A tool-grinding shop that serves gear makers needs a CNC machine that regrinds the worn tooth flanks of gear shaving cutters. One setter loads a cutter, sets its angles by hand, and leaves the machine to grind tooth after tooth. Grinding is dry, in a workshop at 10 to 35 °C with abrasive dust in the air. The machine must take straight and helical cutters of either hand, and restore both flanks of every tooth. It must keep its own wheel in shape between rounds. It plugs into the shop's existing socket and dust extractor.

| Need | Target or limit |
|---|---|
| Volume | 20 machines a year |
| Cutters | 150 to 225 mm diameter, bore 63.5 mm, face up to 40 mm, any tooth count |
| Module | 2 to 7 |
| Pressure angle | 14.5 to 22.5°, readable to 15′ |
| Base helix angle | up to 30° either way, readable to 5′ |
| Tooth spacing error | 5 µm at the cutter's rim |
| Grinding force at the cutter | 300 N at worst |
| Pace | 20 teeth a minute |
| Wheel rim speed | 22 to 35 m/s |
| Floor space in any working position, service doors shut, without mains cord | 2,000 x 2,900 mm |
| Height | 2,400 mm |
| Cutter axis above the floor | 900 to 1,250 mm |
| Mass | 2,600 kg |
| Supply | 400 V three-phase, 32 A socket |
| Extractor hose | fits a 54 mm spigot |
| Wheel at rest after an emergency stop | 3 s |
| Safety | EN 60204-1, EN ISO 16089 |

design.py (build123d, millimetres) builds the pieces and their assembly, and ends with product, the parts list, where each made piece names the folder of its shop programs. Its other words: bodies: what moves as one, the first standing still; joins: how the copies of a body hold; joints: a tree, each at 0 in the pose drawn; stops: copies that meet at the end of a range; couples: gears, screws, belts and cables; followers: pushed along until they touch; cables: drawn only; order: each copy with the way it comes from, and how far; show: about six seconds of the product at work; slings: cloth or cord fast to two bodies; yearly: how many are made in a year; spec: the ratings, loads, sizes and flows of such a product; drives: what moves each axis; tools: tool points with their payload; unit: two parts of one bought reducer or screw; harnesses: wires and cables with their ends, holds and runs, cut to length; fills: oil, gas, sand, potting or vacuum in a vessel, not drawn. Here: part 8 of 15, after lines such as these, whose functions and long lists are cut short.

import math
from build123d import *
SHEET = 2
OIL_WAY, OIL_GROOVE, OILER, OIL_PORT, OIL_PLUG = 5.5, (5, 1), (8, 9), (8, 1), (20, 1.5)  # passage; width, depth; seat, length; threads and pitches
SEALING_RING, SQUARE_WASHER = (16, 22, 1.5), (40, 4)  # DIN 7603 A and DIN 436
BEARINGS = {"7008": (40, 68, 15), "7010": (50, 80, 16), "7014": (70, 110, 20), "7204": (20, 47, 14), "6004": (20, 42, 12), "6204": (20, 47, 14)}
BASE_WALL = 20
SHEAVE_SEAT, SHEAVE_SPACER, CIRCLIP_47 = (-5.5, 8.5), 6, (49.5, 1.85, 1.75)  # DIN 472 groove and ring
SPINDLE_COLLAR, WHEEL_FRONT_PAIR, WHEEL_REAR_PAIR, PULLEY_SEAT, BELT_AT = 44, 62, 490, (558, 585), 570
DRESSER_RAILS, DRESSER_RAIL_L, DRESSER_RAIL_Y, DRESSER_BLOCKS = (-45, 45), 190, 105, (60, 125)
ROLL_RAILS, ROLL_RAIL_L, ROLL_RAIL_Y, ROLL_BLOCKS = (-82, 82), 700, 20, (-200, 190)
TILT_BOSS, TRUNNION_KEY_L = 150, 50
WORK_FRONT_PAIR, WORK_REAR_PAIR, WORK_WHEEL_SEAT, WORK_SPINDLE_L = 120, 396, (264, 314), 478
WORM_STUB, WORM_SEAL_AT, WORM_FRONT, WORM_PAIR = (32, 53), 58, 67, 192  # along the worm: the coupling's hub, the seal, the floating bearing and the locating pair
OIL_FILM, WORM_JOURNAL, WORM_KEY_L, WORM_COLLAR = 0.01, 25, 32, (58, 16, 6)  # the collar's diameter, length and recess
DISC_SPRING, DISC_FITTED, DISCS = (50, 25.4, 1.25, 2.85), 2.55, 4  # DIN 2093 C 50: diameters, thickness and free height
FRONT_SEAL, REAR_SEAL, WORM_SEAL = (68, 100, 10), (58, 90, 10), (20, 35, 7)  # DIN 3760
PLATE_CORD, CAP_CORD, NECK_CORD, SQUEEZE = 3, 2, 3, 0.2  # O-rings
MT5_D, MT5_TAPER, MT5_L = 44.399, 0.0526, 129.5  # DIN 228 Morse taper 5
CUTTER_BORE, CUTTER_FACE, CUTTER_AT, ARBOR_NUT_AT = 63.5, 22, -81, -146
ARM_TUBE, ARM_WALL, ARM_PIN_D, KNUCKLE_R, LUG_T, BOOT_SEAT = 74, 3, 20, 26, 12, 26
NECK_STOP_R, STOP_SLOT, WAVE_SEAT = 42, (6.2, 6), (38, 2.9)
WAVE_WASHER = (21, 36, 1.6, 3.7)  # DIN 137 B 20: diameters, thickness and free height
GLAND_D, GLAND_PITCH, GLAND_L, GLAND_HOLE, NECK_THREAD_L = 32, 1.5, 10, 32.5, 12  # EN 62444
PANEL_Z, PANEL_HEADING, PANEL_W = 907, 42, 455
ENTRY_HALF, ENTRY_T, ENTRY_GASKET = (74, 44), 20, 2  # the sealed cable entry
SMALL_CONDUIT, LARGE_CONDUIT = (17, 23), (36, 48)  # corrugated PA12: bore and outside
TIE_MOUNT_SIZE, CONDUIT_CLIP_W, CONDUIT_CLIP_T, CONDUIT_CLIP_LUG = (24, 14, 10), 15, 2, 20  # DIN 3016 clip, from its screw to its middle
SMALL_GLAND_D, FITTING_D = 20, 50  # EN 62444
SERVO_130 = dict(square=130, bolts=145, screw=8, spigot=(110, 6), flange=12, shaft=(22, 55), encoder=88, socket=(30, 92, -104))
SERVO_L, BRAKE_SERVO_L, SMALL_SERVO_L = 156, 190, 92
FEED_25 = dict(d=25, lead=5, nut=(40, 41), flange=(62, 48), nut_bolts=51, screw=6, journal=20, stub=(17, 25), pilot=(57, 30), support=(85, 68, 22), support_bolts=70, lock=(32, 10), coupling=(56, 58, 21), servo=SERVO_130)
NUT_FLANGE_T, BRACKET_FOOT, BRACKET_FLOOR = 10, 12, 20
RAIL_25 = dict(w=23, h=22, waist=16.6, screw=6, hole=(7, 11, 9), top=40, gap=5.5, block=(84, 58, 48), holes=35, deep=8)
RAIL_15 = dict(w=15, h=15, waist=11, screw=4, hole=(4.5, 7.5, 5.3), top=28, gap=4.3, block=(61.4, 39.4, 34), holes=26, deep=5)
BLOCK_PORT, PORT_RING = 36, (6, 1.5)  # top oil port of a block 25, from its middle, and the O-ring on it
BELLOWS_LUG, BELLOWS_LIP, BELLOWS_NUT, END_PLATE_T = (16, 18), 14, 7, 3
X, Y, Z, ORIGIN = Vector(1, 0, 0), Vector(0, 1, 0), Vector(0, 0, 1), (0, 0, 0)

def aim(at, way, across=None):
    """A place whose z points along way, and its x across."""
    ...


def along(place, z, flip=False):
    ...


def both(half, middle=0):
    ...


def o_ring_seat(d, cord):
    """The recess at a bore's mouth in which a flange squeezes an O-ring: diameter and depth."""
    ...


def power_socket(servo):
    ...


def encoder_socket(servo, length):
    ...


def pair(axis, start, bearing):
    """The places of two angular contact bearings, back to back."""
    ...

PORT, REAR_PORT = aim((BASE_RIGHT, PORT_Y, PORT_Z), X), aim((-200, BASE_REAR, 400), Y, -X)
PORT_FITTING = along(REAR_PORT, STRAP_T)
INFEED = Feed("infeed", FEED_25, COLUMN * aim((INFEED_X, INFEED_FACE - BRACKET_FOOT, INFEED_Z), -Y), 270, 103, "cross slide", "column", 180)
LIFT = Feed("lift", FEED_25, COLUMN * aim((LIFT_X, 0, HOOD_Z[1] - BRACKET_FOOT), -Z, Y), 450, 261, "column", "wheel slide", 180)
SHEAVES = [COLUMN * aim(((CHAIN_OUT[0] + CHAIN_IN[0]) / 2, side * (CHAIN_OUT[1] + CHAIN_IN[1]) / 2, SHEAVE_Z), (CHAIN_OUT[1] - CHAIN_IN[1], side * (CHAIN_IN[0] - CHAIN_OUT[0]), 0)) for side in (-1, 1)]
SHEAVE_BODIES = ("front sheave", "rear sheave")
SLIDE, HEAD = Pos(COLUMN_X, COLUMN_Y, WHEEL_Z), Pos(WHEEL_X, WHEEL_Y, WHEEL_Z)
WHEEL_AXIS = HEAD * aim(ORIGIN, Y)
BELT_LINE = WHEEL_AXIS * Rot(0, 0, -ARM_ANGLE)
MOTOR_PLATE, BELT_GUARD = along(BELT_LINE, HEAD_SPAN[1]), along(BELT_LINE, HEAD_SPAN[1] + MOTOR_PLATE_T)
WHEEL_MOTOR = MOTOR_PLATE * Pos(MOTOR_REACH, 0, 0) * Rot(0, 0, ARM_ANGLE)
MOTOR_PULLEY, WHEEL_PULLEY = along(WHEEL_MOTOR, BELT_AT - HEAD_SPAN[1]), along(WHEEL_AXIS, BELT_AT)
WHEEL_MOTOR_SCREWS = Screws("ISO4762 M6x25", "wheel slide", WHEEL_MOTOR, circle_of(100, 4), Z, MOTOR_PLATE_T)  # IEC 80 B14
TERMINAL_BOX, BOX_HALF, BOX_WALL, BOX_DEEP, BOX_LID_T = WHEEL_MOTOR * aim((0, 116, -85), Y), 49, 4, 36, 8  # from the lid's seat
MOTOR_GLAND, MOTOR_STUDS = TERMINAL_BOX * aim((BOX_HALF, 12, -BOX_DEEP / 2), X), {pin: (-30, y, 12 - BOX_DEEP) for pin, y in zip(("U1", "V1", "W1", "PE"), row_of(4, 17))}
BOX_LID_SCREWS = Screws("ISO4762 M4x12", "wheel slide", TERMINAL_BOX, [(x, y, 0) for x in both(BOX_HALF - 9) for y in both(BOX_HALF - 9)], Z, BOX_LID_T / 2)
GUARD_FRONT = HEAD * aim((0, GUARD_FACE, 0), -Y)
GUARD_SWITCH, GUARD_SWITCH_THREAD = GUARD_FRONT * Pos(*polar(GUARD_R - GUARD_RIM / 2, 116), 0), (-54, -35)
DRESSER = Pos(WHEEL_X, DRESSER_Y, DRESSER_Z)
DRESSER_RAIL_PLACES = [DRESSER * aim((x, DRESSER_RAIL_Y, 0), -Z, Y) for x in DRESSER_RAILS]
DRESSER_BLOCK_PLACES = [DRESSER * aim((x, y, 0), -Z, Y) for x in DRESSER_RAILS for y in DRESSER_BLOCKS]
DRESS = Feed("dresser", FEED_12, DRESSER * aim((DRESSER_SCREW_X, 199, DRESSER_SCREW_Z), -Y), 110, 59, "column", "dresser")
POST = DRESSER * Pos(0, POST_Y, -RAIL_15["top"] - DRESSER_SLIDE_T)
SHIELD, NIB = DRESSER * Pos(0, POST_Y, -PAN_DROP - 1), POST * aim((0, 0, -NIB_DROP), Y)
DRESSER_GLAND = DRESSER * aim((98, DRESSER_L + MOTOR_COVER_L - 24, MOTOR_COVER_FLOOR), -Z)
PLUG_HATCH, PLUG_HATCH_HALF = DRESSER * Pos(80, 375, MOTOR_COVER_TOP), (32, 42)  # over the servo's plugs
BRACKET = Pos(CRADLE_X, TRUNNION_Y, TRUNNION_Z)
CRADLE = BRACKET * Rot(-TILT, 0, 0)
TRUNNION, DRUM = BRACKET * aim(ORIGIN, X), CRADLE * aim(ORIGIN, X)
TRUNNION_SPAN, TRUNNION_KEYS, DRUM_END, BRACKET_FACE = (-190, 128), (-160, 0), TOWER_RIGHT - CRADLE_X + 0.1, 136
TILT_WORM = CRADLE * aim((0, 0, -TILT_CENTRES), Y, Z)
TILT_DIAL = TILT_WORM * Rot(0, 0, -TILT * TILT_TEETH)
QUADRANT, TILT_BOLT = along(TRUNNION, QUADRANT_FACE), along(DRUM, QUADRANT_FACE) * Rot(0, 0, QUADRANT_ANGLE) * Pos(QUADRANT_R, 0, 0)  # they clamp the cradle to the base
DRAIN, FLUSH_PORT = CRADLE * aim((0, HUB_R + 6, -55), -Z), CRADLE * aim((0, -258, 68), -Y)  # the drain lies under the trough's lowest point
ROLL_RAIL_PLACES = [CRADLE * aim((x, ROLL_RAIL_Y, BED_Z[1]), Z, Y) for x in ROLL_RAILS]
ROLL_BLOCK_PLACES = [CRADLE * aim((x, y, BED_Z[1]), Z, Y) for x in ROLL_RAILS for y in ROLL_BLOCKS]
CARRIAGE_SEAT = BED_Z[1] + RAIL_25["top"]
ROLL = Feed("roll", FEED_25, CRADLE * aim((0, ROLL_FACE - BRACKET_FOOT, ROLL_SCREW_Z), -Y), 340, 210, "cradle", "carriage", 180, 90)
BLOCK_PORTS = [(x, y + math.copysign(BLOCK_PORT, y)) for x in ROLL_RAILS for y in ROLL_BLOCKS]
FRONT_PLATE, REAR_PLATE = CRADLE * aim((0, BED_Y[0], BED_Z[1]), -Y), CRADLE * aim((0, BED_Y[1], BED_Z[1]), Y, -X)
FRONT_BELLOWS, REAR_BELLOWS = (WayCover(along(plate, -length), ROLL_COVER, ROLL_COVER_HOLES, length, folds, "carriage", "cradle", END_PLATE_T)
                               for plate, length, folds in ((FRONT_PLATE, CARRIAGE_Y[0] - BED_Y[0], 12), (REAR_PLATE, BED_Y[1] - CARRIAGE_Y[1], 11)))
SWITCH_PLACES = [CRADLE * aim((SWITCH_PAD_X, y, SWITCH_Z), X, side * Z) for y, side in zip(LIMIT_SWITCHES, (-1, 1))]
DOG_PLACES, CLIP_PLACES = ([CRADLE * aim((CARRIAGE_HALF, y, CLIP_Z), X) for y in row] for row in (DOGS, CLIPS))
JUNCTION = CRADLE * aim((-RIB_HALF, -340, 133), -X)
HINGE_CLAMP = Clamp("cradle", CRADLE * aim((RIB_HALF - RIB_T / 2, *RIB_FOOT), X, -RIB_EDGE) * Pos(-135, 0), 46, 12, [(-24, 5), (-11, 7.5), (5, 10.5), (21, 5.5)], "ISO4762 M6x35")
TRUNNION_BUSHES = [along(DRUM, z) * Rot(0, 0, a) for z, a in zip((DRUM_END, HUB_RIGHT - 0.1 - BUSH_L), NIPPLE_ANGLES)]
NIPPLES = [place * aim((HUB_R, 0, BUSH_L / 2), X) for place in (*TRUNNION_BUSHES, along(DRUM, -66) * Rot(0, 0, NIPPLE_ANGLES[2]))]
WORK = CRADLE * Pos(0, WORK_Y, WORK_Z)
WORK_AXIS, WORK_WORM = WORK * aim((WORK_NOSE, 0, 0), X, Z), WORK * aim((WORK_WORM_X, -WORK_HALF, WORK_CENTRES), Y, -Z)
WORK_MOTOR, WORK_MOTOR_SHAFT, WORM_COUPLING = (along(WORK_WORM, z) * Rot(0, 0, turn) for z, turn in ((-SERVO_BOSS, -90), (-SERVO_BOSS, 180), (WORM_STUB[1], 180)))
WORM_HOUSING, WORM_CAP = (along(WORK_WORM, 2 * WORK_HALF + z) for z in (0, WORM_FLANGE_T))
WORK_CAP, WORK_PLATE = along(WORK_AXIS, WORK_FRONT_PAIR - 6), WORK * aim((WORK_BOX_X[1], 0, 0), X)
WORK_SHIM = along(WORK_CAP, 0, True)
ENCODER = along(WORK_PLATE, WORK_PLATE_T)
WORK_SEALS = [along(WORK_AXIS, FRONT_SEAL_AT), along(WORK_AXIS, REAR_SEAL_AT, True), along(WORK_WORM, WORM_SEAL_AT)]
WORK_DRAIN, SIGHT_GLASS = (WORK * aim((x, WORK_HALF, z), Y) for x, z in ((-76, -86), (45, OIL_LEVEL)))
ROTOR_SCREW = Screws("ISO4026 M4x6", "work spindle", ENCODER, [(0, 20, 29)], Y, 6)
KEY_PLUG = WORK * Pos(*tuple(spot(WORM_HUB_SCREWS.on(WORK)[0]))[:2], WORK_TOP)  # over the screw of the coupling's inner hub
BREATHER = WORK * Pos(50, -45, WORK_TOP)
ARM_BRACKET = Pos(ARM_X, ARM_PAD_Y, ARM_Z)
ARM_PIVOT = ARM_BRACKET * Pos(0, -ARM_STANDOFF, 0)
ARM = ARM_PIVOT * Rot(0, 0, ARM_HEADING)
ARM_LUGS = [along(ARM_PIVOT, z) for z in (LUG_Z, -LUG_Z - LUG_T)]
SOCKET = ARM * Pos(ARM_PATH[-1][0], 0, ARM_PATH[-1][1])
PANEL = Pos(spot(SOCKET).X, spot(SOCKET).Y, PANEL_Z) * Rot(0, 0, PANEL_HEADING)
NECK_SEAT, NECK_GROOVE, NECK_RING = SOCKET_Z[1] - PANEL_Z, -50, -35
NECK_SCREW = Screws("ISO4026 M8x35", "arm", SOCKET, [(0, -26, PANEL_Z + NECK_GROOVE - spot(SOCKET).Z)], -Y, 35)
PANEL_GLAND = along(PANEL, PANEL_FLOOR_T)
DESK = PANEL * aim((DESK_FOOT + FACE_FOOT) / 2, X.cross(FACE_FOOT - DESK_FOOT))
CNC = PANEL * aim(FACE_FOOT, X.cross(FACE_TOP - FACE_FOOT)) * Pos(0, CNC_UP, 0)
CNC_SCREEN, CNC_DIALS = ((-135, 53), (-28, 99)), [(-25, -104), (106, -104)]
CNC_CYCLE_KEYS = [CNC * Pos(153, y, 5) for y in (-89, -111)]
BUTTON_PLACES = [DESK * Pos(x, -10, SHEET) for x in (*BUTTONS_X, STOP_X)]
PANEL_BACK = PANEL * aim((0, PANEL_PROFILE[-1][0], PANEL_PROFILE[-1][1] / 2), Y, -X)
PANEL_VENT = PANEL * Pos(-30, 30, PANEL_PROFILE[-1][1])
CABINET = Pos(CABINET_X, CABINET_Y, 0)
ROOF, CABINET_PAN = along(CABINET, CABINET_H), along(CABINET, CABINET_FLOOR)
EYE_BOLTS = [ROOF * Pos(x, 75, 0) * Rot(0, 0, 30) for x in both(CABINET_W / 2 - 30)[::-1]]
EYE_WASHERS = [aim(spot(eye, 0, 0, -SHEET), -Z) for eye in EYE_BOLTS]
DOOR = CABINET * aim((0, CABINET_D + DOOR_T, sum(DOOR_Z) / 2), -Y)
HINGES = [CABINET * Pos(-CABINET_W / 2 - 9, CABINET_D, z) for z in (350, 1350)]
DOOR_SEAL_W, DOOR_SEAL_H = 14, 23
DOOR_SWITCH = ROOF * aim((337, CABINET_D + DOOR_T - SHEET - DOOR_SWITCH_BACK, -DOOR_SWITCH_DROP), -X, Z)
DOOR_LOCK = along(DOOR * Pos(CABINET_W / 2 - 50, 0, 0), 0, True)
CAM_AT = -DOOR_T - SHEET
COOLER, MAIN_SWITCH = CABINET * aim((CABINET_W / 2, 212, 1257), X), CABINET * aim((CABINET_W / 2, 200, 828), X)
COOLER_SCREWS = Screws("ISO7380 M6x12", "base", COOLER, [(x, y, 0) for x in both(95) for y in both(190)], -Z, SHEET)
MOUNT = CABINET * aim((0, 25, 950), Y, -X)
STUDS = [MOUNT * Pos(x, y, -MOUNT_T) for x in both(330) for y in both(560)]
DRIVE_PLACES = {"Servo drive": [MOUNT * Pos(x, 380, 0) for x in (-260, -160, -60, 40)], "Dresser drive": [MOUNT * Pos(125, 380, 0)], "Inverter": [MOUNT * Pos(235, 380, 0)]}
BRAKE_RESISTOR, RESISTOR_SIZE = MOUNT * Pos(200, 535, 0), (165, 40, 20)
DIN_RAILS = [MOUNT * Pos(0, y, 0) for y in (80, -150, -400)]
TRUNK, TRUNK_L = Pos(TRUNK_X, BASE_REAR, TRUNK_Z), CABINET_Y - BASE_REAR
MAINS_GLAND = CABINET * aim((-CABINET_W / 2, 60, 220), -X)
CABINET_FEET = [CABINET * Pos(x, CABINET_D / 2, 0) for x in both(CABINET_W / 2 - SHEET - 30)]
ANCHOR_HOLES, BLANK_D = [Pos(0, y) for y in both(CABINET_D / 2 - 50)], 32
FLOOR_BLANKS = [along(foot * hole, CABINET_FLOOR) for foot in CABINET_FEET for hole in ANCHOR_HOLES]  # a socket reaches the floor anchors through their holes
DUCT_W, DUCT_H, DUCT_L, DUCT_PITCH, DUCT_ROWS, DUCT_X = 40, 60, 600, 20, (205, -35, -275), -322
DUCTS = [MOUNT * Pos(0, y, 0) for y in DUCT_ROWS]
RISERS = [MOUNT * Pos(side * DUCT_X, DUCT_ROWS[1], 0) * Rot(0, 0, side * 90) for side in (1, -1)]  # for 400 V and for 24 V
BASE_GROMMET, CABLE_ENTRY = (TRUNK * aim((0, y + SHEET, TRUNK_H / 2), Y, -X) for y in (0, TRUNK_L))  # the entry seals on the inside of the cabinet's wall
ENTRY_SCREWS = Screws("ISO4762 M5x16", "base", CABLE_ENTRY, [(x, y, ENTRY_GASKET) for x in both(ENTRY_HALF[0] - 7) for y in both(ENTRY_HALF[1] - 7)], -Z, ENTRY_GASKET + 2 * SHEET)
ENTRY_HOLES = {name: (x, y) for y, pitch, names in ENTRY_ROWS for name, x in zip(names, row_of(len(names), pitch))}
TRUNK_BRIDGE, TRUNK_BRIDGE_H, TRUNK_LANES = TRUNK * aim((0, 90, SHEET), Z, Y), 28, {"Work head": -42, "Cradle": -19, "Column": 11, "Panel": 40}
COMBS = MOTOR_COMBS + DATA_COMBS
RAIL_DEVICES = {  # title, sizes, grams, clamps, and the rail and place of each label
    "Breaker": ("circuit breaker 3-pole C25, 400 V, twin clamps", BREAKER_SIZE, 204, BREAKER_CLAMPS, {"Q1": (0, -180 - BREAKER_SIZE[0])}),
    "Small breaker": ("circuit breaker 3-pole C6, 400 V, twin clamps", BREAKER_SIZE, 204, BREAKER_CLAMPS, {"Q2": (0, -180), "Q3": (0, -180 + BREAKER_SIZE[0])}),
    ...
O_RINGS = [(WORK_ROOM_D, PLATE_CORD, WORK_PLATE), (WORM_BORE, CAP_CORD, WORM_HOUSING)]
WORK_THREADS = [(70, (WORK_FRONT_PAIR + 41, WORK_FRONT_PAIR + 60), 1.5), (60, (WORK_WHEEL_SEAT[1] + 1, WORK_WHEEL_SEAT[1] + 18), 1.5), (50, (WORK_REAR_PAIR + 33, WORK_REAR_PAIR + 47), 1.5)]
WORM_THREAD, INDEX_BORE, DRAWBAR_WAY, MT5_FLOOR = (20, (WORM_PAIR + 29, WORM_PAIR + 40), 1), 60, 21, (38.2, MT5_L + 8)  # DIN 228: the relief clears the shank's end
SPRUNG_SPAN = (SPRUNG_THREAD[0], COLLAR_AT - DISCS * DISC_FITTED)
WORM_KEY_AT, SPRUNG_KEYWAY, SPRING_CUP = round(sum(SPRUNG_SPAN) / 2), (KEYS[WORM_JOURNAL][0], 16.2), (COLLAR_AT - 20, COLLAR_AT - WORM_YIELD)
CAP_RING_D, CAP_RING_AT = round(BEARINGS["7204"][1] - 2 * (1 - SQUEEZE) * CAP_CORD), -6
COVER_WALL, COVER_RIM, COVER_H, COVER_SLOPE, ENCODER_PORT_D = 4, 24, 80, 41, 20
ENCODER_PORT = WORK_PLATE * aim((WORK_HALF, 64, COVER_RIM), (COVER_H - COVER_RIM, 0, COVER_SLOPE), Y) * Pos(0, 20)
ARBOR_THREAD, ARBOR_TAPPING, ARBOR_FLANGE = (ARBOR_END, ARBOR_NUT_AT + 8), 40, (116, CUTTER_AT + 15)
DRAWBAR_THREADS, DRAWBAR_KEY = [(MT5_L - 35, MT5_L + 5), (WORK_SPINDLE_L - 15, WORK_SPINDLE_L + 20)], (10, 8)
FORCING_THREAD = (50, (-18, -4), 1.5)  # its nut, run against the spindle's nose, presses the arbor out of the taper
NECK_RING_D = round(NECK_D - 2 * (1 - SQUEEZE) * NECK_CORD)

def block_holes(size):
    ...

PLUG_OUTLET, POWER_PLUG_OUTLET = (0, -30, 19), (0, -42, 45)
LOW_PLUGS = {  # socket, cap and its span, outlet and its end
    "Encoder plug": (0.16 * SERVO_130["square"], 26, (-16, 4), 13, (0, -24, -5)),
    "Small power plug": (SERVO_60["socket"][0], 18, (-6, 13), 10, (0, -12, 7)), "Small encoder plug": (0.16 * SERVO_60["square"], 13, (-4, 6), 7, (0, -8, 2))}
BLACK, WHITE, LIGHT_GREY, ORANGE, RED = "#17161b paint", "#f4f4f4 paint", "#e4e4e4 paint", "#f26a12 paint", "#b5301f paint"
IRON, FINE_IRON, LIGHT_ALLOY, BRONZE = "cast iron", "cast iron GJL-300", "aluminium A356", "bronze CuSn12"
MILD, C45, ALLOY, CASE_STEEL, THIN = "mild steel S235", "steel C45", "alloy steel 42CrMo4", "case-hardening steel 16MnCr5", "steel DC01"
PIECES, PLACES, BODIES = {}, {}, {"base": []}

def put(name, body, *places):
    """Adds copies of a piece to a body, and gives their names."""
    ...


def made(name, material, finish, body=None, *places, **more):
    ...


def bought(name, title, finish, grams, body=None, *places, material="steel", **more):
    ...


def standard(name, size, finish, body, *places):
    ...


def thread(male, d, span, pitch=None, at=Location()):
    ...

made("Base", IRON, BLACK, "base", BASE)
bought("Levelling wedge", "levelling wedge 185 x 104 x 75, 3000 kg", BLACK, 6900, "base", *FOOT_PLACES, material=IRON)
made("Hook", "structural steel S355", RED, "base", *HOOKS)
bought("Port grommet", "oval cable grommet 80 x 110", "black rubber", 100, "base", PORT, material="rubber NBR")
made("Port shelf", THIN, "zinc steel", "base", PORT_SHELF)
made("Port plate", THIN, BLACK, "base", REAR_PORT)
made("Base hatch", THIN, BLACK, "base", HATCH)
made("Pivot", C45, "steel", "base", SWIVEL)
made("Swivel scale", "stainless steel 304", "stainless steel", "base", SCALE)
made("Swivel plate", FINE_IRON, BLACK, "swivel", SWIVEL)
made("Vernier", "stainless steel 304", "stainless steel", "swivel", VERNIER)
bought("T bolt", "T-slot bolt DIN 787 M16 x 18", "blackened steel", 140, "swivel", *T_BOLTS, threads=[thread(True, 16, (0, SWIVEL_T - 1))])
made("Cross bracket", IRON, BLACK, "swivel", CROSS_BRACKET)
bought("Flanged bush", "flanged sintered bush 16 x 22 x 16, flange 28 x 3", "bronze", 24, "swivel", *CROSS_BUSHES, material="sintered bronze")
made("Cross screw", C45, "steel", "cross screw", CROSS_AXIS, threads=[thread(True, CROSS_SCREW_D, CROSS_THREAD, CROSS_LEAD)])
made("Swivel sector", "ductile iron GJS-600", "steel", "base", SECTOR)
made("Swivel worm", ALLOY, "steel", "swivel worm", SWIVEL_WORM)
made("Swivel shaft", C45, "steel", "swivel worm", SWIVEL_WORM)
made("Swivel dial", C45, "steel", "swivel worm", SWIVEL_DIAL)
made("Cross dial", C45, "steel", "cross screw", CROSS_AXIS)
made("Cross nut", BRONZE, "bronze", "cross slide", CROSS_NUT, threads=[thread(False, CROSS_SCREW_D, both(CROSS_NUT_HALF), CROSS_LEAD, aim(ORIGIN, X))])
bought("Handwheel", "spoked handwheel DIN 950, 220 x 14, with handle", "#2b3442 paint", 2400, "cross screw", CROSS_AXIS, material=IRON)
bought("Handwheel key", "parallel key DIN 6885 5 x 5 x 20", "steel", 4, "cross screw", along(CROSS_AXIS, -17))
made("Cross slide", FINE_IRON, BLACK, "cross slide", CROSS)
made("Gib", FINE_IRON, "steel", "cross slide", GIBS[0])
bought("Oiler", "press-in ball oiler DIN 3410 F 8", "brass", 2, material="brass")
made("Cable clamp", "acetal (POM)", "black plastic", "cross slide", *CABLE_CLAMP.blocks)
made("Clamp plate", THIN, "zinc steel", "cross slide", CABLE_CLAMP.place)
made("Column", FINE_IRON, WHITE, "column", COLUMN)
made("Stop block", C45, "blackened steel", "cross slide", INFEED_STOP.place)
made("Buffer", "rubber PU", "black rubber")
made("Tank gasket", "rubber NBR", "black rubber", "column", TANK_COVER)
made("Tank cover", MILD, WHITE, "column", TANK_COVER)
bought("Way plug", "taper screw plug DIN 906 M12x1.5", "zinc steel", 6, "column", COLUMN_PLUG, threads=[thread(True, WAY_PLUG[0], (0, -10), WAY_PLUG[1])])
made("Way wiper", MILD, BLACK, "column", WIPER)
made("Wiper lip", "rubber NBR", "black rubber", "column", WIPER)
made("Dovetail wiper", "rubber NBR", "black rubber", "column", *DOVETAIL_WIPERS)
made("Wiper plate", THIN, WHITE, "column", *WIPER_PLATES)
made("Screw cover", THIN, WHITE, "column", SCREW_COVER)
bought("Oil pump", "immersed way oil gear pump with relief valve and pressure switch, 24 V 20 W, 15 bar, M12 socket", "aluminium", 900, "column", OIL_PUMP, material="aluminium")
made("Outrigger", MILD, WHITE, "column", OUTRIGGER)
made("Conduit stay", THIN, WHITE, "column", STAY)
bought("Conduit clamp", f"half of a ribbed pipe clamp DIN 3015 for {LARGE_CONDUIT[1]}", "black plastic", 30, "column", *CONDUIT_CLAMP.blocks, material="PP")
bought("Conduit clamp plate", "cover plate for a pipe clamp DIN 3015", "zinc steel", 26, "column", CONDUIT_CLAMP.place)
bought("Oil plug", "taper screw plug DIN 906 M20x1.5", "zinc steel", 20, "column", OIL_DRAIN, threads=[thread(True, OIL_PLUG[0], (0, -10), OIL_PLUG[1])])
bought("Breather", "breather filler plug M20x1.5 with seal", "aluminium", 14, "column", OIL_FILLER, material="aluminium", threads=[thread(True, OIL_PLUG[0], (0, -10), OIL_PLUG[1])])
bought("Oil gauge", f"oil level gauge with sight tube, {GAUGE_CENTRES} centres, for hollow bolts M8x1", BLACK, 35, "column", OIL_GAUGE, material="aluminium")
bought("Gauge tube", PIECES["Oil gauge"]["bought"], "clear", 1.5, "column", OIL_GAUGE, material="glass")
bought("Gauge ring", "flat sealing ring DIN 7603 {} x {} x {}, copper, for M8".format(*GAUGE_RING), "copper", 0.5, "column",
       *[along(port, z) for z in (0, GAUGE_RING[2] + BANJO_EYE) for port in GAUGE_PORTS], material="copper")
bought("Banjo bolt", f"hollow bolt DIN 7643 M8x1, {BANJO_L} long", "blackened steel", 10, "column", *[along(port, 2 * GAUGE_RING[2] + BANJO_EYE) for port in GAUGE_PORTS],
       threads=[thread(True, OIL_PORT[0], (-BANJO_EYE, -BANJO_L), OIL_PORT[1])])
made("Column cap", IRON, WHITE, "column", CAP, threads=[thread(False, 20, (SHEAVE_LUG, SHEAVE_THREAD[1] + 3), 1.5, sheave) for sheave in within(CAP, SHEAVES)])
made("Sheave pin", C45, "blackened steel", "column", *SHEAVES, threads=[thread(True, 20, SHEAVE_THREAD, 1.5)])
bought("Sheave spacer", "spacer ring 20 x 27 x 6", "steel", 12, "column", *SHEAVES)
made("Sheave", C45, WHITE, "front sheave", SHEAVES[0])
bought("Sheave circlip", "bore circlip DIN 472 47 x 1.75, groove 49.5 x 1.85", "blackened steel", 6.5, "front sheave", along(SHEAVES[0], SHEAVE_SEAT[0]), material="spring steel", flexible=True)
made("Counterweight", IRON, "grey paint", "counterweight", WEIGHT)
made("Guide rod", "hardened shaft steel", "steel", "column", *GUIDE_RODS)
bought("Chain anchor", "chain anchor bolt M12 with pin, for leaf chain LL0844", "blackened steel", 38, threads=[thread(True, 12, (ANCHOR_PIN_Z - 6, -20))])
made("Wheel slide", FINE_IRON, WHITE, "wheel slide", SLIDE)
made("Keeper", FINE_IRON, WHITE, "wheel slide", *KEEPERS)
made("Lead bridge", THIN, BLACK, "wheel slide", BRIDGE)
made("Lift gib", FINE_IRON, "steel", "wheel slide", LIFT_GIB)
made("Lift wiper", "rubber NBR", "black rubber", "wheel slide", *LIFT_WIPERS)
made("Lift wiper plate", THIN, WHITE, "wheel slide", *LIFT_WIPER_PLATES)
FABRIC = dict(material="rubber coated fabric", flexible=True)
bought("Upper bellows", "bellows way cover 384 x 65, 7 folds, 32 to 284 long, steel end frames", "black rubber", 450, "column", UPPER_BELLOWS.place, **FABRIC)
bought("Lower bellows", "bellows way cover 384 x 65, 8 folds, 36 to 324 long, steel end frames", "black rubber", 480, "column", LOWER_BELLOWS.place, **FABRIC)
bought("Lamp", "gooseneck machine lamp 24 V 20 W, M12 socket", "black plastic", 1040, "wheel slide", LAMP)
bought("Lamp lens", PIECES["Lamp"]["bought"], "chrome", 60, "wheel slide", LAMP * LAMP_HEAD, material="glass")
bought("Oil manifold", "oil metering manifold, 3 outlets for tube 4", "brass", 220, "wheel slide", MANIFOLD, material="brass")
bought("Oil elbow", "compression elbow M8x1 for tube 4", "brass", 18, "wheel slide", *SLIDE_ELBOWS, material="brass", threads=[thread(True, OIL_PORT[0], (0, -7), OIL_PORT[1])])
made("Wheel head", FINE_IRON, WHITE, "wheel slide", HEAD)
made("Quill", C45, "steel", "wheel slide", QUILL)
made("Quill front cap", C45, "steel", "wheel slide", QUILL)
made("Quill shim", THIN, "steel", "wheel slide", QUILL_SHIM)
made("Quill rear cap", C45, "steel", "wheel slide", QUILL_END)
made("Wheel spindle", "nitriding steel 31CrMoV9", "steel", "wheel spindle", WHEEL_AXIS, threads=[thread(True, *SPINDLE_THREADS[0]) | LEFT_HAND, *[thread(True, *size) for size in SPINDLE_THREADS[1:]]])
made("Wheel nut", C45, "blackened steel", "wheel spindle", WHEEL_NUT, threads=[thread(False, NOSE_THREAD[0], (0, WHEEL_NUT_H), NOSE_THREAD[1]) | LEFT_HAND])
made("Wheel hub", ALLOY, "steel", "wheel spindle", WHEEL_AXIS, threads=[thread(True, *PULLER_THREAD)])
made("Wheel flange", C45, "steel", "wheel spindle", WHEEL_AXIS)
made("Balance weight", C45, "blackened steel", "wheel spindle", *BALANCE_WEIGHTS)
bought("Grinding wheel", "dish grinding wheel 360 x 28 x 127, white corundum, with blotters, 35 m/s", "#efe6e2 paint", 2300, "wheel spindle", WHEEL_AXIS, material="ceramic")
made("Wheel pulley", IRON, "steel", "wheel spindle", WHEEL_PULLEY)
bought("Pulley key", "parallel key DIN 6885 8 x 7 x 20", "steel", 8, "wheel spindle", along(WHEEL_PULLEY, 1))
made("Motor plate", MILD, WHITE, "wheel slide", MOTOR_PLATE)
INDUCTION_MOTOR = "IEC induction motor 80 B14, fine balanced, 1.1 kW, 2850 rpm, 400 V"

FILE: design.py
bought("Wheel motor", INDUCTION_MOTOR, "#8597a3 paint", 8900, "wheel slide", WHEEL_MOTOR, material="aluminium",
       threads=[thread(False, SMALL_GLAND_D, (0, -BOX_WALL), GLAND_PITCH, WHEEL_MOTOR.inverse() * MOTOR_GLAND),
                *[thread(False, screws.d, (0, -deep), at=seat) for screws, deep in ((WHEEL_MOTOR_SCREWS, 12), (BOX_LID_SCREWS, 10)) for seat in screws.on(WHEEL_MOTOR)]])
bought("Terminal lid", "terminal box lid with gasket, as supplied on the IEC 80 frame", "#8597a3 paint", 200, "wheel slide", TERMINAL_BOX, material="aluminium")
bought("Wheel motor shaft", INDUCTION_MOTOR, "steel", 400, "wheel motor", WHEEL_MOTOR, threads=[thread(False, 6, (40, 24))])
made("Motor pulley", IRON, "steel", "wheel motor", MOTOR_PULLEY)
made("Pulley washer", C45, "blackened steel", "wheel motor", along(WHEEL_MOTOR, 40))
bought("Belt", "V-belt Z 1725", "black rubber", 100, "wheel slide", along(BELT_LINE, BELT_AT), material="rubber", flexible=True)
made("Belt guard", LIGHT_ALLOY, WHITE, "wheel slide", BELT_GUARD)
made("Wheel guard", LIGHT_ALLOY, ORANGE, "wheel slide", HEAD, threads=[thread(False, 8, GUARD_SWITCH_THREAD, 1, HEAD.inverse() * GUARD_SWITCH)])
made("Guard cover", LIGHT_ALLOY, ORANGE, "wheel slide", GUARD_FRONT)
bought("Guard switch", "inductive safety sensor M8 x 72, flush, 2 mm, 24 V, two outputs, M8 socket", "nickel", 25, "wheel slide", GUARD_SWITCH, material="brass", threads=[thread(True, 8, (-0.5, -62.5), 1)])
bought("Sensor nut", "thin nut M8x1", "nickel", 3, "wheel slide", along(GUARD_SWITCH, GUARD_SWITCH_THREAD[0] + SHEET), material="brass", threads=[thread(False, 8, (-SHEET, -SHEET - 5), 1)])

# Dresser
made("Dresser beam", IRON, WHITE, "column", DRESSER)
SMALL_GUIDE = f"profile rail and carriage 15, standard, {DRESSER_RAIL_L} long, 11.4 kN"  # blocks and nut run under 1 km a year, and are greased for life
bought("Dresser rail", SMALL_GUIDE, "steel", 275, "column", *DRESSER_RAIL_PLACES)
bought("Dresser block", SMALL_GUIDE, "steel", 180, "dresser", *DRESSER_BLOCK_PLACES, threads=[thread(False, 4, (0, -RAIL_15["deep"]), at=hole) for hole in block_holes(RAIL_15)])
made("Dresser slide", C45, "blackened steel", "dresser", DRESSER)
made("Dresser post", C45, "blackened steel", "dresser", POST)
made("Post shield", "rubber NBR", "black rubber", "dresser", SHIELD)
bought("Diamond", "single-point diamond dresser, 1 carat, shank 10", "steel", 22, "dresser", NIB)
made("Dresser pan", THIN, WHITE, "column", DRESSER)
made("Dresser lid", THIN, WHITE, "column", DRESSER)
made("Dresser motor cover", THIN, WHITE, "column", DRESSER)
made("Plug hatch", THIN, WHITE, "column", PLUG_HATCH)

# Cradle
made("Trunnion", ALLOY, "steel", "base", TRUNNION)
bought("Trunnion key", f"parallel key DIN 6885 18 x 11 x {TRUNNION_KEY_L}", "steel", 72, "base", *[along(TRUNNION, z) for z in TRUNNION_KEYS])
made("Tilt wheel", "ductile iron GJS-600", "steel", "base", TRUNNION)
made("Trunnion bracket", IRON, BLACK, "base", BRACKET)
made("Trunnion cap", MILD, "#34343c paint", "base", along(TRUNNION, BRACKET_FACE))
made("Cradle", FINE_IRON, BLACK, "cradle", CRADLE)
made("Tilt drum", C45, "steel", "cradle", DRUM)
made("Trunnion bush", BRONZE, "bronze", "cradle", *TRUNNION_BUSHES)
made("Tilt worm", ALLOY, "steel", "tilt worm", TILT_DIAL)
made("Worm sleeve", BRONZE, "bronze", "cradle", TILT_WORM)
made("Tilt dial", C45, "steel", "tilt worm", TILT_DIAL)
made("Tilt quadrant", C45, "blackened steel", "base", QUADRANT)
TILT_BOLT_COPY = put("T bolt", "cradle", TILT_BOLT)
bought("Sealing ring", "flat sealing ring DIN 7603 {} x {} x {}, copper, for M16".format(*SEALING_RING), "copper", 2.4, "cradle", DRAIN, FLUSH_PORT, material="copper")
LARGE_GUIDE = f"profile rail and carriage 25, standard, {ROLL_RAIL_L} long, 26.5 kN"
bought("Roll rail", LARGE_GUIDE, "steel", 2247, "cradle", *ROLL_RAIL_PLACES)
bought("Roll block", LARGE_GUIDE, "steel", 510, "carriage", *ROLL_BLOCK_PLACES, threads=[thread(False, 6, (0, -RAIL_25["deep"]), at=hole) for hole in block_holes(RAIL_25)])
made("Carriage", FINE_IRON, "#45454a paint", "carriage", CRADLE)
standard("Port ring", "ORING {}x{}".format(*PORT_RING), "black rubber", "carriage", *[CRADLE * Pos(x, y, CARRIAGE_SEAT - (1 - SQUEEZE) * PORT_RING[1] / 2) for x, y in BLOCK_PORTS])
made("Front end plate", MILD, LIGHT_GREY, "cradle", FRONT_PLATE)
made("Rear end plate", MILD, "grey paint", "cradle", REAR_PLATE)
for name, lengths, bellows in (("Front bellows", "52 to 280", FRONT_BELLOWS), ("Rear bellows", "48 to 257", REAR_BELLOWS)):
    bought(name, f"bellows way cover 250 x 65, {bellows.folds} folds, {lengths} long, steel end frames", "black rubber", 350, "cradle", bellows.place,
           threads=[thread(False, bellows.end_screws.d, (0, -BELLOWS_NUT), at=seat) for seat in bellows.end_screws.on(bellows.place)], **FABRIC)
bought("Limit switch", "limit switch 31 wide, side roller plunger, 24 V 3 A, with lead and M12 plug", "#2f9f8f plastic", 92, "cradle", *SWITCH_PLACES, material="plastic")
bought("Switch plunger", PIECES["Limit switch"]["bought"], "steel", 16)
PLUNGERS = {body: put("Switch plunger", body, place)[0] for body, place in zip(("front limit", "rear limit"), SWITCH_PLACES)}
bought("Junction box", "junction box 90 x 70 x 50, two M12 sockets wired to a third", "#e6e2d4 plastic", 160, "cradle", JUNCTION, material="plastic")
made("Dog", MILD, "#55555c paint", "carriage", *DOG_PLACES)
made("Cable clip", THIN, WHITE, "carriage", *CLIP_PLACES)
made("Hinge clamp", "acetal (POM)", "black plastic", "cradle", *HINGE_CLAMP.blocks)
made("Hinge clamp plate", THIN, BLACK, "cradle", HINGE_CLAMP.place)
bought("Grease nipple", "grease nipple DIN 71412 A M8x1", "zinc steel", 4, "cradle", *NIPPLES, threads=[thread(True, OIL_PORT[0], (0, -5.5), OIL_PORT[1])])

# Work head
INDEX_WHEEL, CUTTER = along(WORK_AXIS, sum(WORK_WHEEL_SEAT) / 2), along(WORK_AXIS, CUTTER_AT - CUTTER_FACE / 2)
made("Work head", FINE_IRON, WHITE, "carriage", WORK)
made("Work spindle", CASE_STEEL, "steel", "work spindle", WORK_AXIS, threads=[thread(True, *size) for size in WORK_THREADS])
for name, size, grams, place in zip(("Front seal", "Rear seal", "Worm seal"), (FRONT_SEAL, REAR_SEAL, WORM_SEAL), (55, 45, 7), WORK_SEALS):
    bought(name, "rotary shaft seal {} x {} x {}, type A, NBR".format(*size), "black rubber", grams, "carriage", place, material="rubber NBR")
for name, (d, cord, place) in zip(("Plate ring", "Housing ring"), O_RINGS):
    standard(name, f"ORING {d}x{cord}", "black rubber", "carriage", along(place, -o_ring_seat(d, cord)[1] / 2))
standard("Cap ring", f"ORING {CAP_RING_D}x{CAP_CORD}", "black rubber", "carriage", along(WORM_CAP, CAP_RING_AT))
put("Oil plug", "carriage", WORK_DRAIN, KEY_PLUG)
put("Breather", "carriage", BREATHER)
bought("Sight glass", "oil sight glass M20x1.5", "brass", 30, "carriage", SIGHT_GLASS, material="brass", threads=[thread(True, OIL_PLUG[0], (0, -9), OIL_PLUG[1])])
made("Work cap", C45, "steel", "carriage", WORK_CAP)
made("Work shim", THIN, "steel", "carriage", WORK_SHIM)
made("Index wheel", BRONZE, "bronze", "work spindle", INDEX_WHEEL)
bought("Wheel key", "parallel key DIN 6885 18 x 11 x 40", "steel", 56, "work spindle", INDEX_WHEEL)
made("Index worm", CASE_STEEL, "steel", "index worm", WORK_WORM, threads=[thread(True, *WORM_THREAD)])
made("Sprung worm", CASE_STEEL, "steel", "index worm", WORK_WORM)
bought("Worm key", f"parallel key DIN 6885 8 x 7 x {WORM_KEY_L}", "steel", 13, "index worm", along(WORK_WORM, WORM_KEY_AT))
bought("Disc spring", "disc spring DIN 2093 C 50, {} x {} x {}, {} high when free".format(*DISC_SPRING), "blackened steel", 14, "index worm",
       *[along(WORK_WORM, SPRUNG_SPAN[1] + (k + k % 2) * DISC_FITTED, k % 2) for k in range(DISCS)], material="spring steel")
made("Worm collar", C45, "steel", "index worm", WORK_WORM)
made("Worm housing", C45, "blackened steel", "carriage", WORM_HOUSING)
made("Worm shim", THIN, "steel", "carriage", WORM_CAP)
made("Worm cap", C45, WHITE, "carriage", WORM_CAP)
made("Work plate", IRON, WHITE, "carriage", WORK_PLATE)
ANGLE_ENCODER = "angle encoder, hollow shaft 40, 5 V, 5 arc seconds, M12 socket"
bought("Encoder", ANGLE_ENCODER, "aluminium", 600, "carriage", ENCODER, material="aluminium")
bought("Encoder rotor", ANGLE_ENCODER, "steel", 200, "work spindle", ENCODER, threads=[thread(False, 4, (6, 0), at=ROTOR_SCREW.on(ENCODER)[0])])
made("Encoder cover", LIGHT_ALLOY, WHITE, "carriage", WORK_PLATE)
bought("Encoder grommet", f"split cable grommet {ENCODER_PORT_D} for a wall of 5", "black rubber", 3, "carriage", ENCODER_PORT, material="rubber NBR")
made("Arbor", CASE_STEEL, "steel", "work spindle", WORK_AXIS, threads=[thread(False, 20, (MT5_L, MT5_L - ARBOR_TAPPING)), thread(True, *FORCING_THREAD)])
bought("Cutter key", "parallel key DIN 6885 10 x 8 x 18", "steel", 10, "work spindle", CUTTER)
made("Arbor washer", ALLOY, "blackened steel", "work spindle", WORK_AXIS)
made("Drawbar", ALLOY, "blackened steel", "work spindle", WORK_AXIS, threads=[thread(True, 20, span) for span in DRAWBAR_THREADS])
bought("Shaving cutter", "gear shaving cutter 180, module 6, 27 teeth, bore 63.5", "steel", 3100, "work spindle", CUTTER)

# Bearings, lock nuts and feed drives
for number, grams in (("7008", (86, 105)), ("7010", (117, 143)), ("7014", (270, 330)), ("7204", (50, 61)), ("6004", (48, 19)), ("6204", (80, 26))):
    title = {"70": "angular contact bearing {}, {} x {} x {}, 15 deg, P4, matched for light preload", "72": "angular contact bearing {}, {} x {} x {}, 40 deg",
             "60": "open ball bearing {} C3, {} x {} x {}"}.get(number[:2], "sealed ball bearing {} 2RS, {} x {} x {}")
    for ring, mass in zip(("outer", "inner"), grams):
        bought(f"Bearing {number} {ring}", title.format(number, *BEARINGS[number]), "steel", mass)
LOCK_NUTS = {10: (18, 8, 1, 10), 20: (32, 10, 1, 36), 25: (38, 12, 1.5, 55), 40: (58, 14, 1.5, 143), 50: (70, 14, 1.5, 195), 60: (80, 16, 1.5, 260), 70: (92, 18, 1.5, 370)}  # outside, width, pitch, grams
for d, (_, width, pitch, grams) in LOCK_NUTS.items():
    bought(f"Lock nut M{d}", f"precision lock nut M{d}x{pitch}", "blackened steel", grams, threads=[thread(False, d, (0, width), pitch)])
for name, title, grams in (("Servo", "AC servo motor 130 flange, keyed shaft, multi-turn absolute encoder, 1.5 kW, 2000 rpm, 400 V", (6180, 340)), ("Brake servo", "AC servo motor 130 flange, keyed shaft, multi-turn absolute encoder, 1.5 kW, 2000 rpm, 400 V, with brake", (7750, 340)), ("Small servo", "AC servo motor 60 flange, keyed shaft, multi-turn absolute encoder, 0.4 kW, 3000 rpm, 400 V", (1226, 74))):
    bought(name, title, "#1c1c20 paint", grams[0], material="aluminium")
    bought(f"{name} shaft", title, "steel", grams[1])
for name, title, grams in (("Support", "fixed screw support FK20, flange 85, pilot 57", (641, 123)), ("Small support", "fixed screw support FK10, flange 52, pilot 34", (118, 23))):
    bought(name, title, "blackened steel", grams[0])
    bought(f"{name} sleeve", title, "steel", grams[1])
for name, title, grams, feed in (("Coupling", "bellows coupling 30 N m, 56 x 58", 280, ROLL), ("Small coupling", "bellows coupling 4.5 N m, 32 x 40", 58, DRESS)):
    bought(name, title, "aluminium", grams, material="aluminium", threads=[thread(False, feed.hub_screws.d, (-0.5, feed.hub_screws.grip - feed.hub_screws.length - 1.5), at=seat) for seat in feed.hub_screws.on(feed.coupling)])
made("Servo bracket", IRON, BLACK)
made("Lift bracket", IRON, WHITE, folder="servo_bracket")
made("Window cover", THIN, BLACK)
made("Lift window cover", THIN, WHITE, folder="window_cover")


def bearings(number, outer, inner, places):
    return [put(f"Bearing {number} outer", outer, place) + put(f"Bearing {number} inner", inner, place) for place in places]


def fit_feed(feed, servo, bracket=None, cover=None):
    """Places the parts of a feed drive, and keeps the names of their copies."""
    name, size, rotor, fixed, moving = feed.joint.title(), feed.size, feed.rotor, feed.fixed, feed.moving
    support, link = ("Support", "Coupling") if size is FEED_25 else ("Small support", "Small coupling")
    title = f"ball screw and nut {size['d']} x {size['lead']}, thread {feed.length} long, " + ("16.9 kN dynamic, 38 kN static, oil groove round the nut" if size is FEED_25 else "8.8 kN")
    feed.names = dict(
        screw=bought(f"{name} screw", title, "steel", round(0.0055 * size["d"] ** 2 * (feed.length - feed.stub_at)), rotor, feed.place,
                     threads=[thread(True, size["d"], (0, feed.length), size["lead"]), thread(True, size["journal"], (feed.stub_at, feed.lock_at + 2), 1)]),
        nut=bought(f"{name} nut", title, "steel", 368 if size is FEED_25 else 137, moving, feed.nut, threads=[thread(False, size["d"], (-NUT_FLANGE_T, size["nut"][1]), size["lead"])]),
        support=put(support, fixed, feed.place) + put(f"{support} sleeve", rotor, feed.place),
        lock=put(f"Lock nut M{size['journal']}", rotor, feed.lock),
        coupling=put(link, rotor, feed.coupling),
        servo=put(servo, fixed, feed.motor) + put(f"{servo} shaft", rotor, feed.motor),
        bracket=bracket and put(bracket, fixed, feed.bracket),
        cover=cover and put(cover, fixed, feed.cover))


fit_feed(INFEED, "Servo", "Servo bracket", "Window cover")
fit_feed(LIFT, "Brake servo", "Lift bracket", "Lift window cover")
fit_feed(ROLL, "Brake servo", "Servo bracket", "Window cover")
fit_feed(DRESS, "Small servo")
FEEDS = (INFEED, LIFT, ROLL, DRESS)
SHEAVE_BEARINGS = [bearings("6204", body, "column", [along(sheave, SHEAVE_SEAT[0])])[0] for body, sheave in zip(SHEAVE_BODIES, SHEAVES)]
WHEEL_FRONT = bearings("7010", "wheel slide", "wheel spindle", pair(WHEEL_AXIS, WHEEL_FRONT_PAIR, "7010"))
WHEEL_REAR = bearings("7008", "wheel slide", "wheel spindle", pair(WHEEL_AXIS, WHEEL_REAR_PAIR, "7008"))
WORK_FRONT = bearings("7014", "carriage", "work spindle", pair(WORK_AXIS, WORK_FRONT_PAIR, "7014"))
WORK_REAR = bearings("7010", "carriage", "work spindle", pair(WORK_AXIS, WORK_REAR_PAIR, "7010"))
WORM_REAR = bearings("7204", "carriage", "index worm", pair(WORK_WORM, WORM_PAIR, "7204"))
WORM_NECK = bearings("6004", "carriage", "index worm", [along(WORK_WORM, WORM_FRONT)])
WHEEL_LOCKS = [put(f"Lock nut M{d}", "wheel spindle", along(WHEEL_AXIS, z))[0] for d, z in ((50, WHEEL_FRONT_PAIR + 32), (40, WHEEL_REAR_PAIR + 30), (25, PULLEY_SEAT[1]))]
WORK_LOCKS = [put(f"Lock nut M{d}", "work spindle", along(WORK_AXIS, z))[0] for d, z in ((70, WORK_FRONT_PAIR + 40), (60, WORK_WHEEL_SEAT[1]), (50, WORK_REAR_PAIR + 32))]

WORM_LOCK = put("Lock nut M20", "index worm", along(WORK_WORM, WORM_PAIR + 28))
FORCING_NUT = put("Lock nut M50", "work spindle", along(WORK_AXIS, FORCING_THREAD[1][0]))
WORK_SERVO = put("Servo", "carriage", WORK_MOTOR) + put("Servo shaft", "index worm", WORK_MOTOR_SHAFT)
INDEX_COUPLING = put("Coupling", "index worm", WORM_COUPLING)
PLUG_KINDS = {"Power plug": ("M23 6", "long angled power plug M23, 6 poles, 630 V", 150), "Angle plug": ("M23 6", "angled power plug M23, 6 poles, 630 V", 80), "Encoder plug": ("M17 8", "low angled signal plug M17, 8 poles", 25),
              "Small power plug": ("M12 power 4", "low angled power plug M12, 4 poles, 630 V", 12), "Small encoder plug": ("M8 8", "low angled signal plug M8, 8 poles", 4)}
for name, (_, title, grams) in PLUG_KINDS.items():
    bought(name, f"{title}, screened, quick lock", "#3a3a3a paint", grams, material="aluminium")
SERVO_PLUGS = {}  # by cable: the servo, the plug, its place and its outlet
for axis, body, servo, motor, size, length, kinds, turns in (
        ("work", "carriage", WORK_SERVO, WORK_MOTOR, SERVO_130, SERVO_L, ("Power plug", "Encoder plug"), (65, 90)),
        *[(feed.joint, feed.fixed, feed.names["servo"], feed.motor, feed.size["servo"], *more) for feed, *more in (
            (INFEED, SERVO_L, ("Angle plug", "Encoder plug"), (-60, -90)), (LIFT, BRAKE_SERVO_L, ("Angle plug", "Encoder plug"), (-90, -90)),
            (ROLL, BRAKE_SERVO_L, ("Angle plug", "Encoder plug"), (0, -90)), (DRESS, SMALL_SERVO_L, ("Small power plug", "Small encoder plug"), (155, 180)))]):
    for role, kind, socket, turn in zip(("motor", "encoder"), kinds, (power_socket(size), encoder_socket(size, length)), turns):
        place, outlet = motor * socket * Rot(0, 0, turn), LOW_PLUGS[kind][-1] if kind in LOW_PLUGS else PLUG_OUTLET if kind == "Angle plug" else POWER_PLUG_OUTLET
        SERVO_PLUGS[f"{axis} {role}"] = servo[0], put(kind, body, place)[0], place, place * aim(outlet, -Y)

# Arm and panel
made("Arm bracket", MILD, "#c9c9d2 paint", "base", ARM_BRACKET)
made("Arm lug", MILD, "#c9c9d2 paint", "base", *ARM_LUGS)
bought("Wave washer", "wave spring washer DIN 137 B 20, {} x {} x {}, {} high when free".format(*WAVE_WASHER), "blackened steel", 8.4, "arm", along(ARM, WAVE_SEAT[1] - ARM_TUBE / 2, True), material="spring steel")
made("Arm pin", C45, "steel", "base", ARM_PIVOT)
bought("Arm boot", "rectangular bellows 90 x 132 to 74 x 74, 5 folds", "black rubber", 240, "base", ARM_PIVOT, **FABRIC)
made("Knuckle", MILD, LIGHT_GREY, "arm", ARM)
made("Arm reach", MILD, LIGHT_GREY, "arm", ARM)
made("Arm slope", MILD, LIGHT_GREY, "arm", ARM)
made("Arm riser", MILD, LIGHT_GREY, "arm", ARM)
made("Socket", "aluminium 6061-T6", "#a9a7b5 paint", "arm", SOCKET, threads=[thread(False, 8, (26, 5), at=NECK_SCREW.on(SOCKET)[0])])
made("Neck", C45, "blackened steel", "panel", PANEL, threads=[thread(False, GLAND_D, (0, -NECK_THREAD_L), GLAND_PITCH)])
standard("Neck ring", f"ORING {NECK_RING_D}x{NECK_CORD}", "black rubber", "panel", along(PANEL, NECK_RING))
made("Panel case", THIN, WHITE, "panel", PANEL)
made("Panel floor", MILD, WHITE, "panel", PANEL)
made("Panel side", THIN, WHITE, "panel", *[PANEL * Pos(x, 0, 0) for x in both((PANEL_W - SHEET) / 2)])
made("Panel back", THIN, WHITE, "panel", PANEL_BACK)
made("Desk plate", THIN, "#6c6c80 paint", "panel", DESK)
bought("Panel vent", "roof vent 210 x 90 with filter mat", "white plastic", 120, "panel", PANEL_VENT, material="plastic")
CONTROL = "CNC control with 10.4 inch screen and machine keyboard, 5 axes, 24 V 60 W"
for name, finish, grams, places in (("CNC case", "#6c6c88 paint", 4200, [CNC]), ("CNC screen", "#e3ccd3 plastic", 300, [CNC]), ("CNC keys", "white plastic", 150, [CNC]),
                                    ("CNC dial", "white plastic", 3, [CNC * Pos(*at, 5) for at in CNC_DIALS]), ("CNC knob", "#33333f plastic", 6, [CNC * Pos(*at, 5) for at in CNC_DIALS]),
                                    ("Start key", "#3fb89a plastic", 2, CNC_CYCLE_KEYS[:1]), ("Hold key", "#d8362f plastic", 2, CNC_CYCLE_KEYS[1:])):
    bought(name, CONTROL, finish, grams, "panel", *places, material="plastic")
OPERATOR, BEHIND = (dict(material="plastic", threads=[thread(male, 22, span, 1.5)]) for male, span in ((True, (0, -18)), (False, (-4, -20))))
bought("Push button", "push button head 22 mm, flush", "white plastic", 20, "panel", *BUTTON_PLACES[:-1], **OPERATOR)
bought("Stop button", "emergency stop head 22 mm, mushroom 40, turn to release", "#c0281e plastic", 40, "panel", BUTTON_PLACES[-1], **OPERATOR)
bought("Contact block", "switch contact block with nut for 22 mm heads, two contacts 24 V 6 A", "black plastic", 35, "panel", *BUTTON_PLACES, **BEHIND)

# Cabinet
made("Cabinet shell", THIN, "#ebecee paint", "base", CABINET)
made("Cabinet roof", THIN, "#ebecee paint", "base", ROOF)
made("Cabinet floor", THIN, "#ebecee paint", "base", CABINET_PAN)
made("Cabinet door", THIN, "#ebecee paint", "door", DOOR)
made("Cabinet foot", MILD, "#ebecee paint", "base", *CABINET_FEET)
bought("Door seal", f"self-adhesive hollow door seal {DOOR_SEAL_W} x {DOOR_SEAL_H}, 4.6 m, EPDM", "black rubber", 500, "door", DOOR, material="rubber EPDM")
bought("Hinge pin", "cabinet hinge 16 x 80 with one screw-on and one weld-on flag", "#ebecee paint", 74, "base", *HINGES)
bought("Hinge cap", "cabinet hinge 16 x 80 with one screw-on and one weld-on flag", "#ebecee paint", 45, "door", *HINGES)
made("Hinge plate", MILD, PIECES["Cabinet shell"]["finish"], "base", *HINGES)
made("Switch bracket", THIN, PIECES["Cabinet shell"]["finish"], "base", DOOR_SWITCH)
bought("Door switch", "door position switch 31 wide, long plunger, two contacts 24 V 3 A, with lead", "#c0281e plastic", 92, "base", DOOR_SWITCH, material="plastic")
bought("Door plunger", PIECES["Door switch"]["bought"], "black plastic", 6, "door switch", DOOR_SWITCH, material="acetal (POM)")
CAM_LOCK = "quarter-turn cabinet lock 19 x 16"
bought("Lock housing", CAM_LOCK, "chrome", 25, "door", DOOR_LOCK, threads=[thread(True, 19, (0, -16), 1)])
bought("Lock plug", CAM_LOCK, "chrome", 20, "lock", DOOR_LOCK, threads=[thread(False, 5, (CAM_AT - 3, CAM_AT + 9))])
bought("Lock ring", "thin nut M19x1", "zinc steel", 8, "door", DOOR_LOCK, threads=[thread(False, 19, (-SHEET, -SHEET - 5), 1)])
bought("Lock cam", "winged lock cam 35, square 8", "zinc steel", 30, "lock", DOOR_LOCK)
bought("Eye bolt", "eye bolt DIN 580 M12", "zinc steel", 180, "base", *EYE_BOLTS, threads=[thread(True, 12, (0, -20.5))])
bought("Square washer", "square washer DIN 436 M12, 40 x 40 x 4", "zinc steel", 46, "base", *EYE_WASHERS)
bought("Cooler", "cabinet cooler 300 W, 400 V", WHITE, 14000, "base", COOLER, threads=[thread(False, 6, (0, -14), at=seat) for seat in COOLER_SCREWS.on(COOLER)])
bought("Cooler gasket", PIECES["Cooler"]["bought"], "black rubber", 15, "base", COOLER, material="rubber EPDM")
bought("Main switch knob", "padlockable rotary handle 66, 22 mm fixing", "#7d838c plastic", 90, "base", MAIN_SWITCH, **OPERATOR)
bought("Main switch", "rotary cam switch 32 A 3-pole, 400 V", "black plastic", 220, "base", MAIN_SWITCH, **BEHIND)
for name, title, d, finish, body, place in (
        ("Gland", f"fitting M32x1.5 for conduit {SMALL_CONDUIT[0]}", GLAND_D, "#e6e2d4 plastic", "column", DRESSER_GLAND), ("Mains gland", "cable gland M32x1.5 for 11 to 16", GLAND_D, "black plastic", "base", MAINS_GLAND),
        ("Port fitting", f"fitting M50x1.5 for conduit {LARGE_CONDUIT[0]}", FITTING_D, "black plastic", "base", PORT_FITTING), ("Screen gland", "EMC cable gland M20x1.5 for 7 to 12", SMALL_GLAND_D, "nickel", "wheel slide", MOTOR_GLAND)):
    bought(name, title, finish, 35, body, place, material="brass" if finish == "nickel" else "plastic", threads=[thread(True, d, (0, -GLAND_L), GLAND_PITCH)])
bought("Fitting nut", "gland lock nut M50x1.5", "black plastic", 8, "base", along(REAR_PORT, SHEET), material="plastic", threads=[thread(False, FITTING_D, (-SHEET, -SHEET - 5), GLAND_PITCH)])
bought("Gland nut", "gland lock nut M32x1.5", "black plastic", 6, "column", DRESSER_GLAND, material="plastic", threads=[thread(False, GLAND_D, (-SHEET, -SHEET - 5), GLAND_PITCH)])
put("Gland nut", "base", MAINS_GLAND)
put("Mains gland", "panel", PANEL_GLAND)
bought("Stud", "weld stud 16 x 20, tapped M8", "steel", 25, "base", *STUDS, threads=[thread(False, 8, (0, -17))])
made("Mounting plate", THIN, "zinc steel", "base", MOUNT)
for name, title, grams in (("Servo drive", "servo drive 1.5 kW, 400 V", 2000), ("Dresser drive", "servo drive 0.4 kW, 400 V", 1000), ("Inverter", "frequency inverter 1.5 kW, 400 V", 1400)):
    bought(name, title, "dark grey plastic", grams, "base", *DRIVE_PLACES[name], material="plastic")
bought("DIN rail", "DIN rail TH 35 x 7.5, 600 long", "zinc steel", 200, "base", *DIN_RAILS)
bought("Brake resistor", "braking resistor 400 ohm 100 W, aluminium housed", "aluminium", 230, "base", BRAKE_RESISTOR, material="aluminium")
bought("Floor blank", f"blanking grommet {BLANK_D} for a sheet of {SHEET}", "black rubber", 6, "base", *FLOOR_BLANKS, material="rubber NBR")
for name, (title, _, grams, _, labels) in RAIL_DEVICES.items():
    bought(name, title, "#9bc21f plastic" if name == "Earth terminals" else "light grey plastic", grams, "base", *[DIN_RAILS[rail] * Pos(x, 0, 0) for rail, x in labels.values()], material="plastic")
made("Tie comb", THIN, PIECES["Cabinet shell"]["finish"], "base", *[place for _, place in COMBS])
made("Trunk bridge", THIN, BLACK, "base", TRUNK_BRIDGE)
made("Trunk", THIN, BLACK, "base", TRUNK)
made("Trunk lid", THIN, BLACK, "base", TRUNK)
bought("Base grommet", f"cable grommet 120 x 60 for a wall of {BASE_WALL + SHEET}", "black rubber", 60, "base", BASE_GROMMET, material="rubber NBR")
ENTRY = f"split cable entry frame 148 x 88 with gasket and strain relief inserts for {len(ENTRY_HOLES)} cables, IP54"
bought("Entry frame", ENTRY, "black plastic", 140, "base", CABLE_ENTRY, material="PA6-GF30", threads=[thread(False, ENTRY_SCREWS.d, (0, ENTRY_GASKET - ENTRY_T + 4), at=seat) for seat in ENTRY_SCREWS.on(CABLE_ENTRY)])
bought("Entry insert", ENTRY, "black rubber", 150, "base", CABLE_ENTRY, material="rubber NBR")
for name, title, grams, places in (("Duct", "duct", 190, DUCTS), ("Riser duct", "duct", 185, RISERS), ("Duct lid", "duct lid", 50, DUCTS + RISERS)):
    bought(name, f"slotted wiring {title} {DUCT_W} x {DUCT_H}, {DUCT_L} long", "grey plastic", grams, "base", *places, material="PVC")
bought("Lead clip", "fixing clip DIN 72571, 1 x 6", "blackened steel", 2)
bought("Twin lead clip", "fixing clip DIN 72571, 2 x 6", "blackened steel", 3)

bought("Conduit clip", f"rubber-lined clip DIN 3016, {SMALL_CONDUIT[1]} x {CONDUIT_CLIP_W}", "zinc steel", 14)
bought("Tie mount", "screw-on cable tie mount {} x {} x {}".format(*TIE_MOUNT_SIZE), "black plastic", 2, material="PA6")
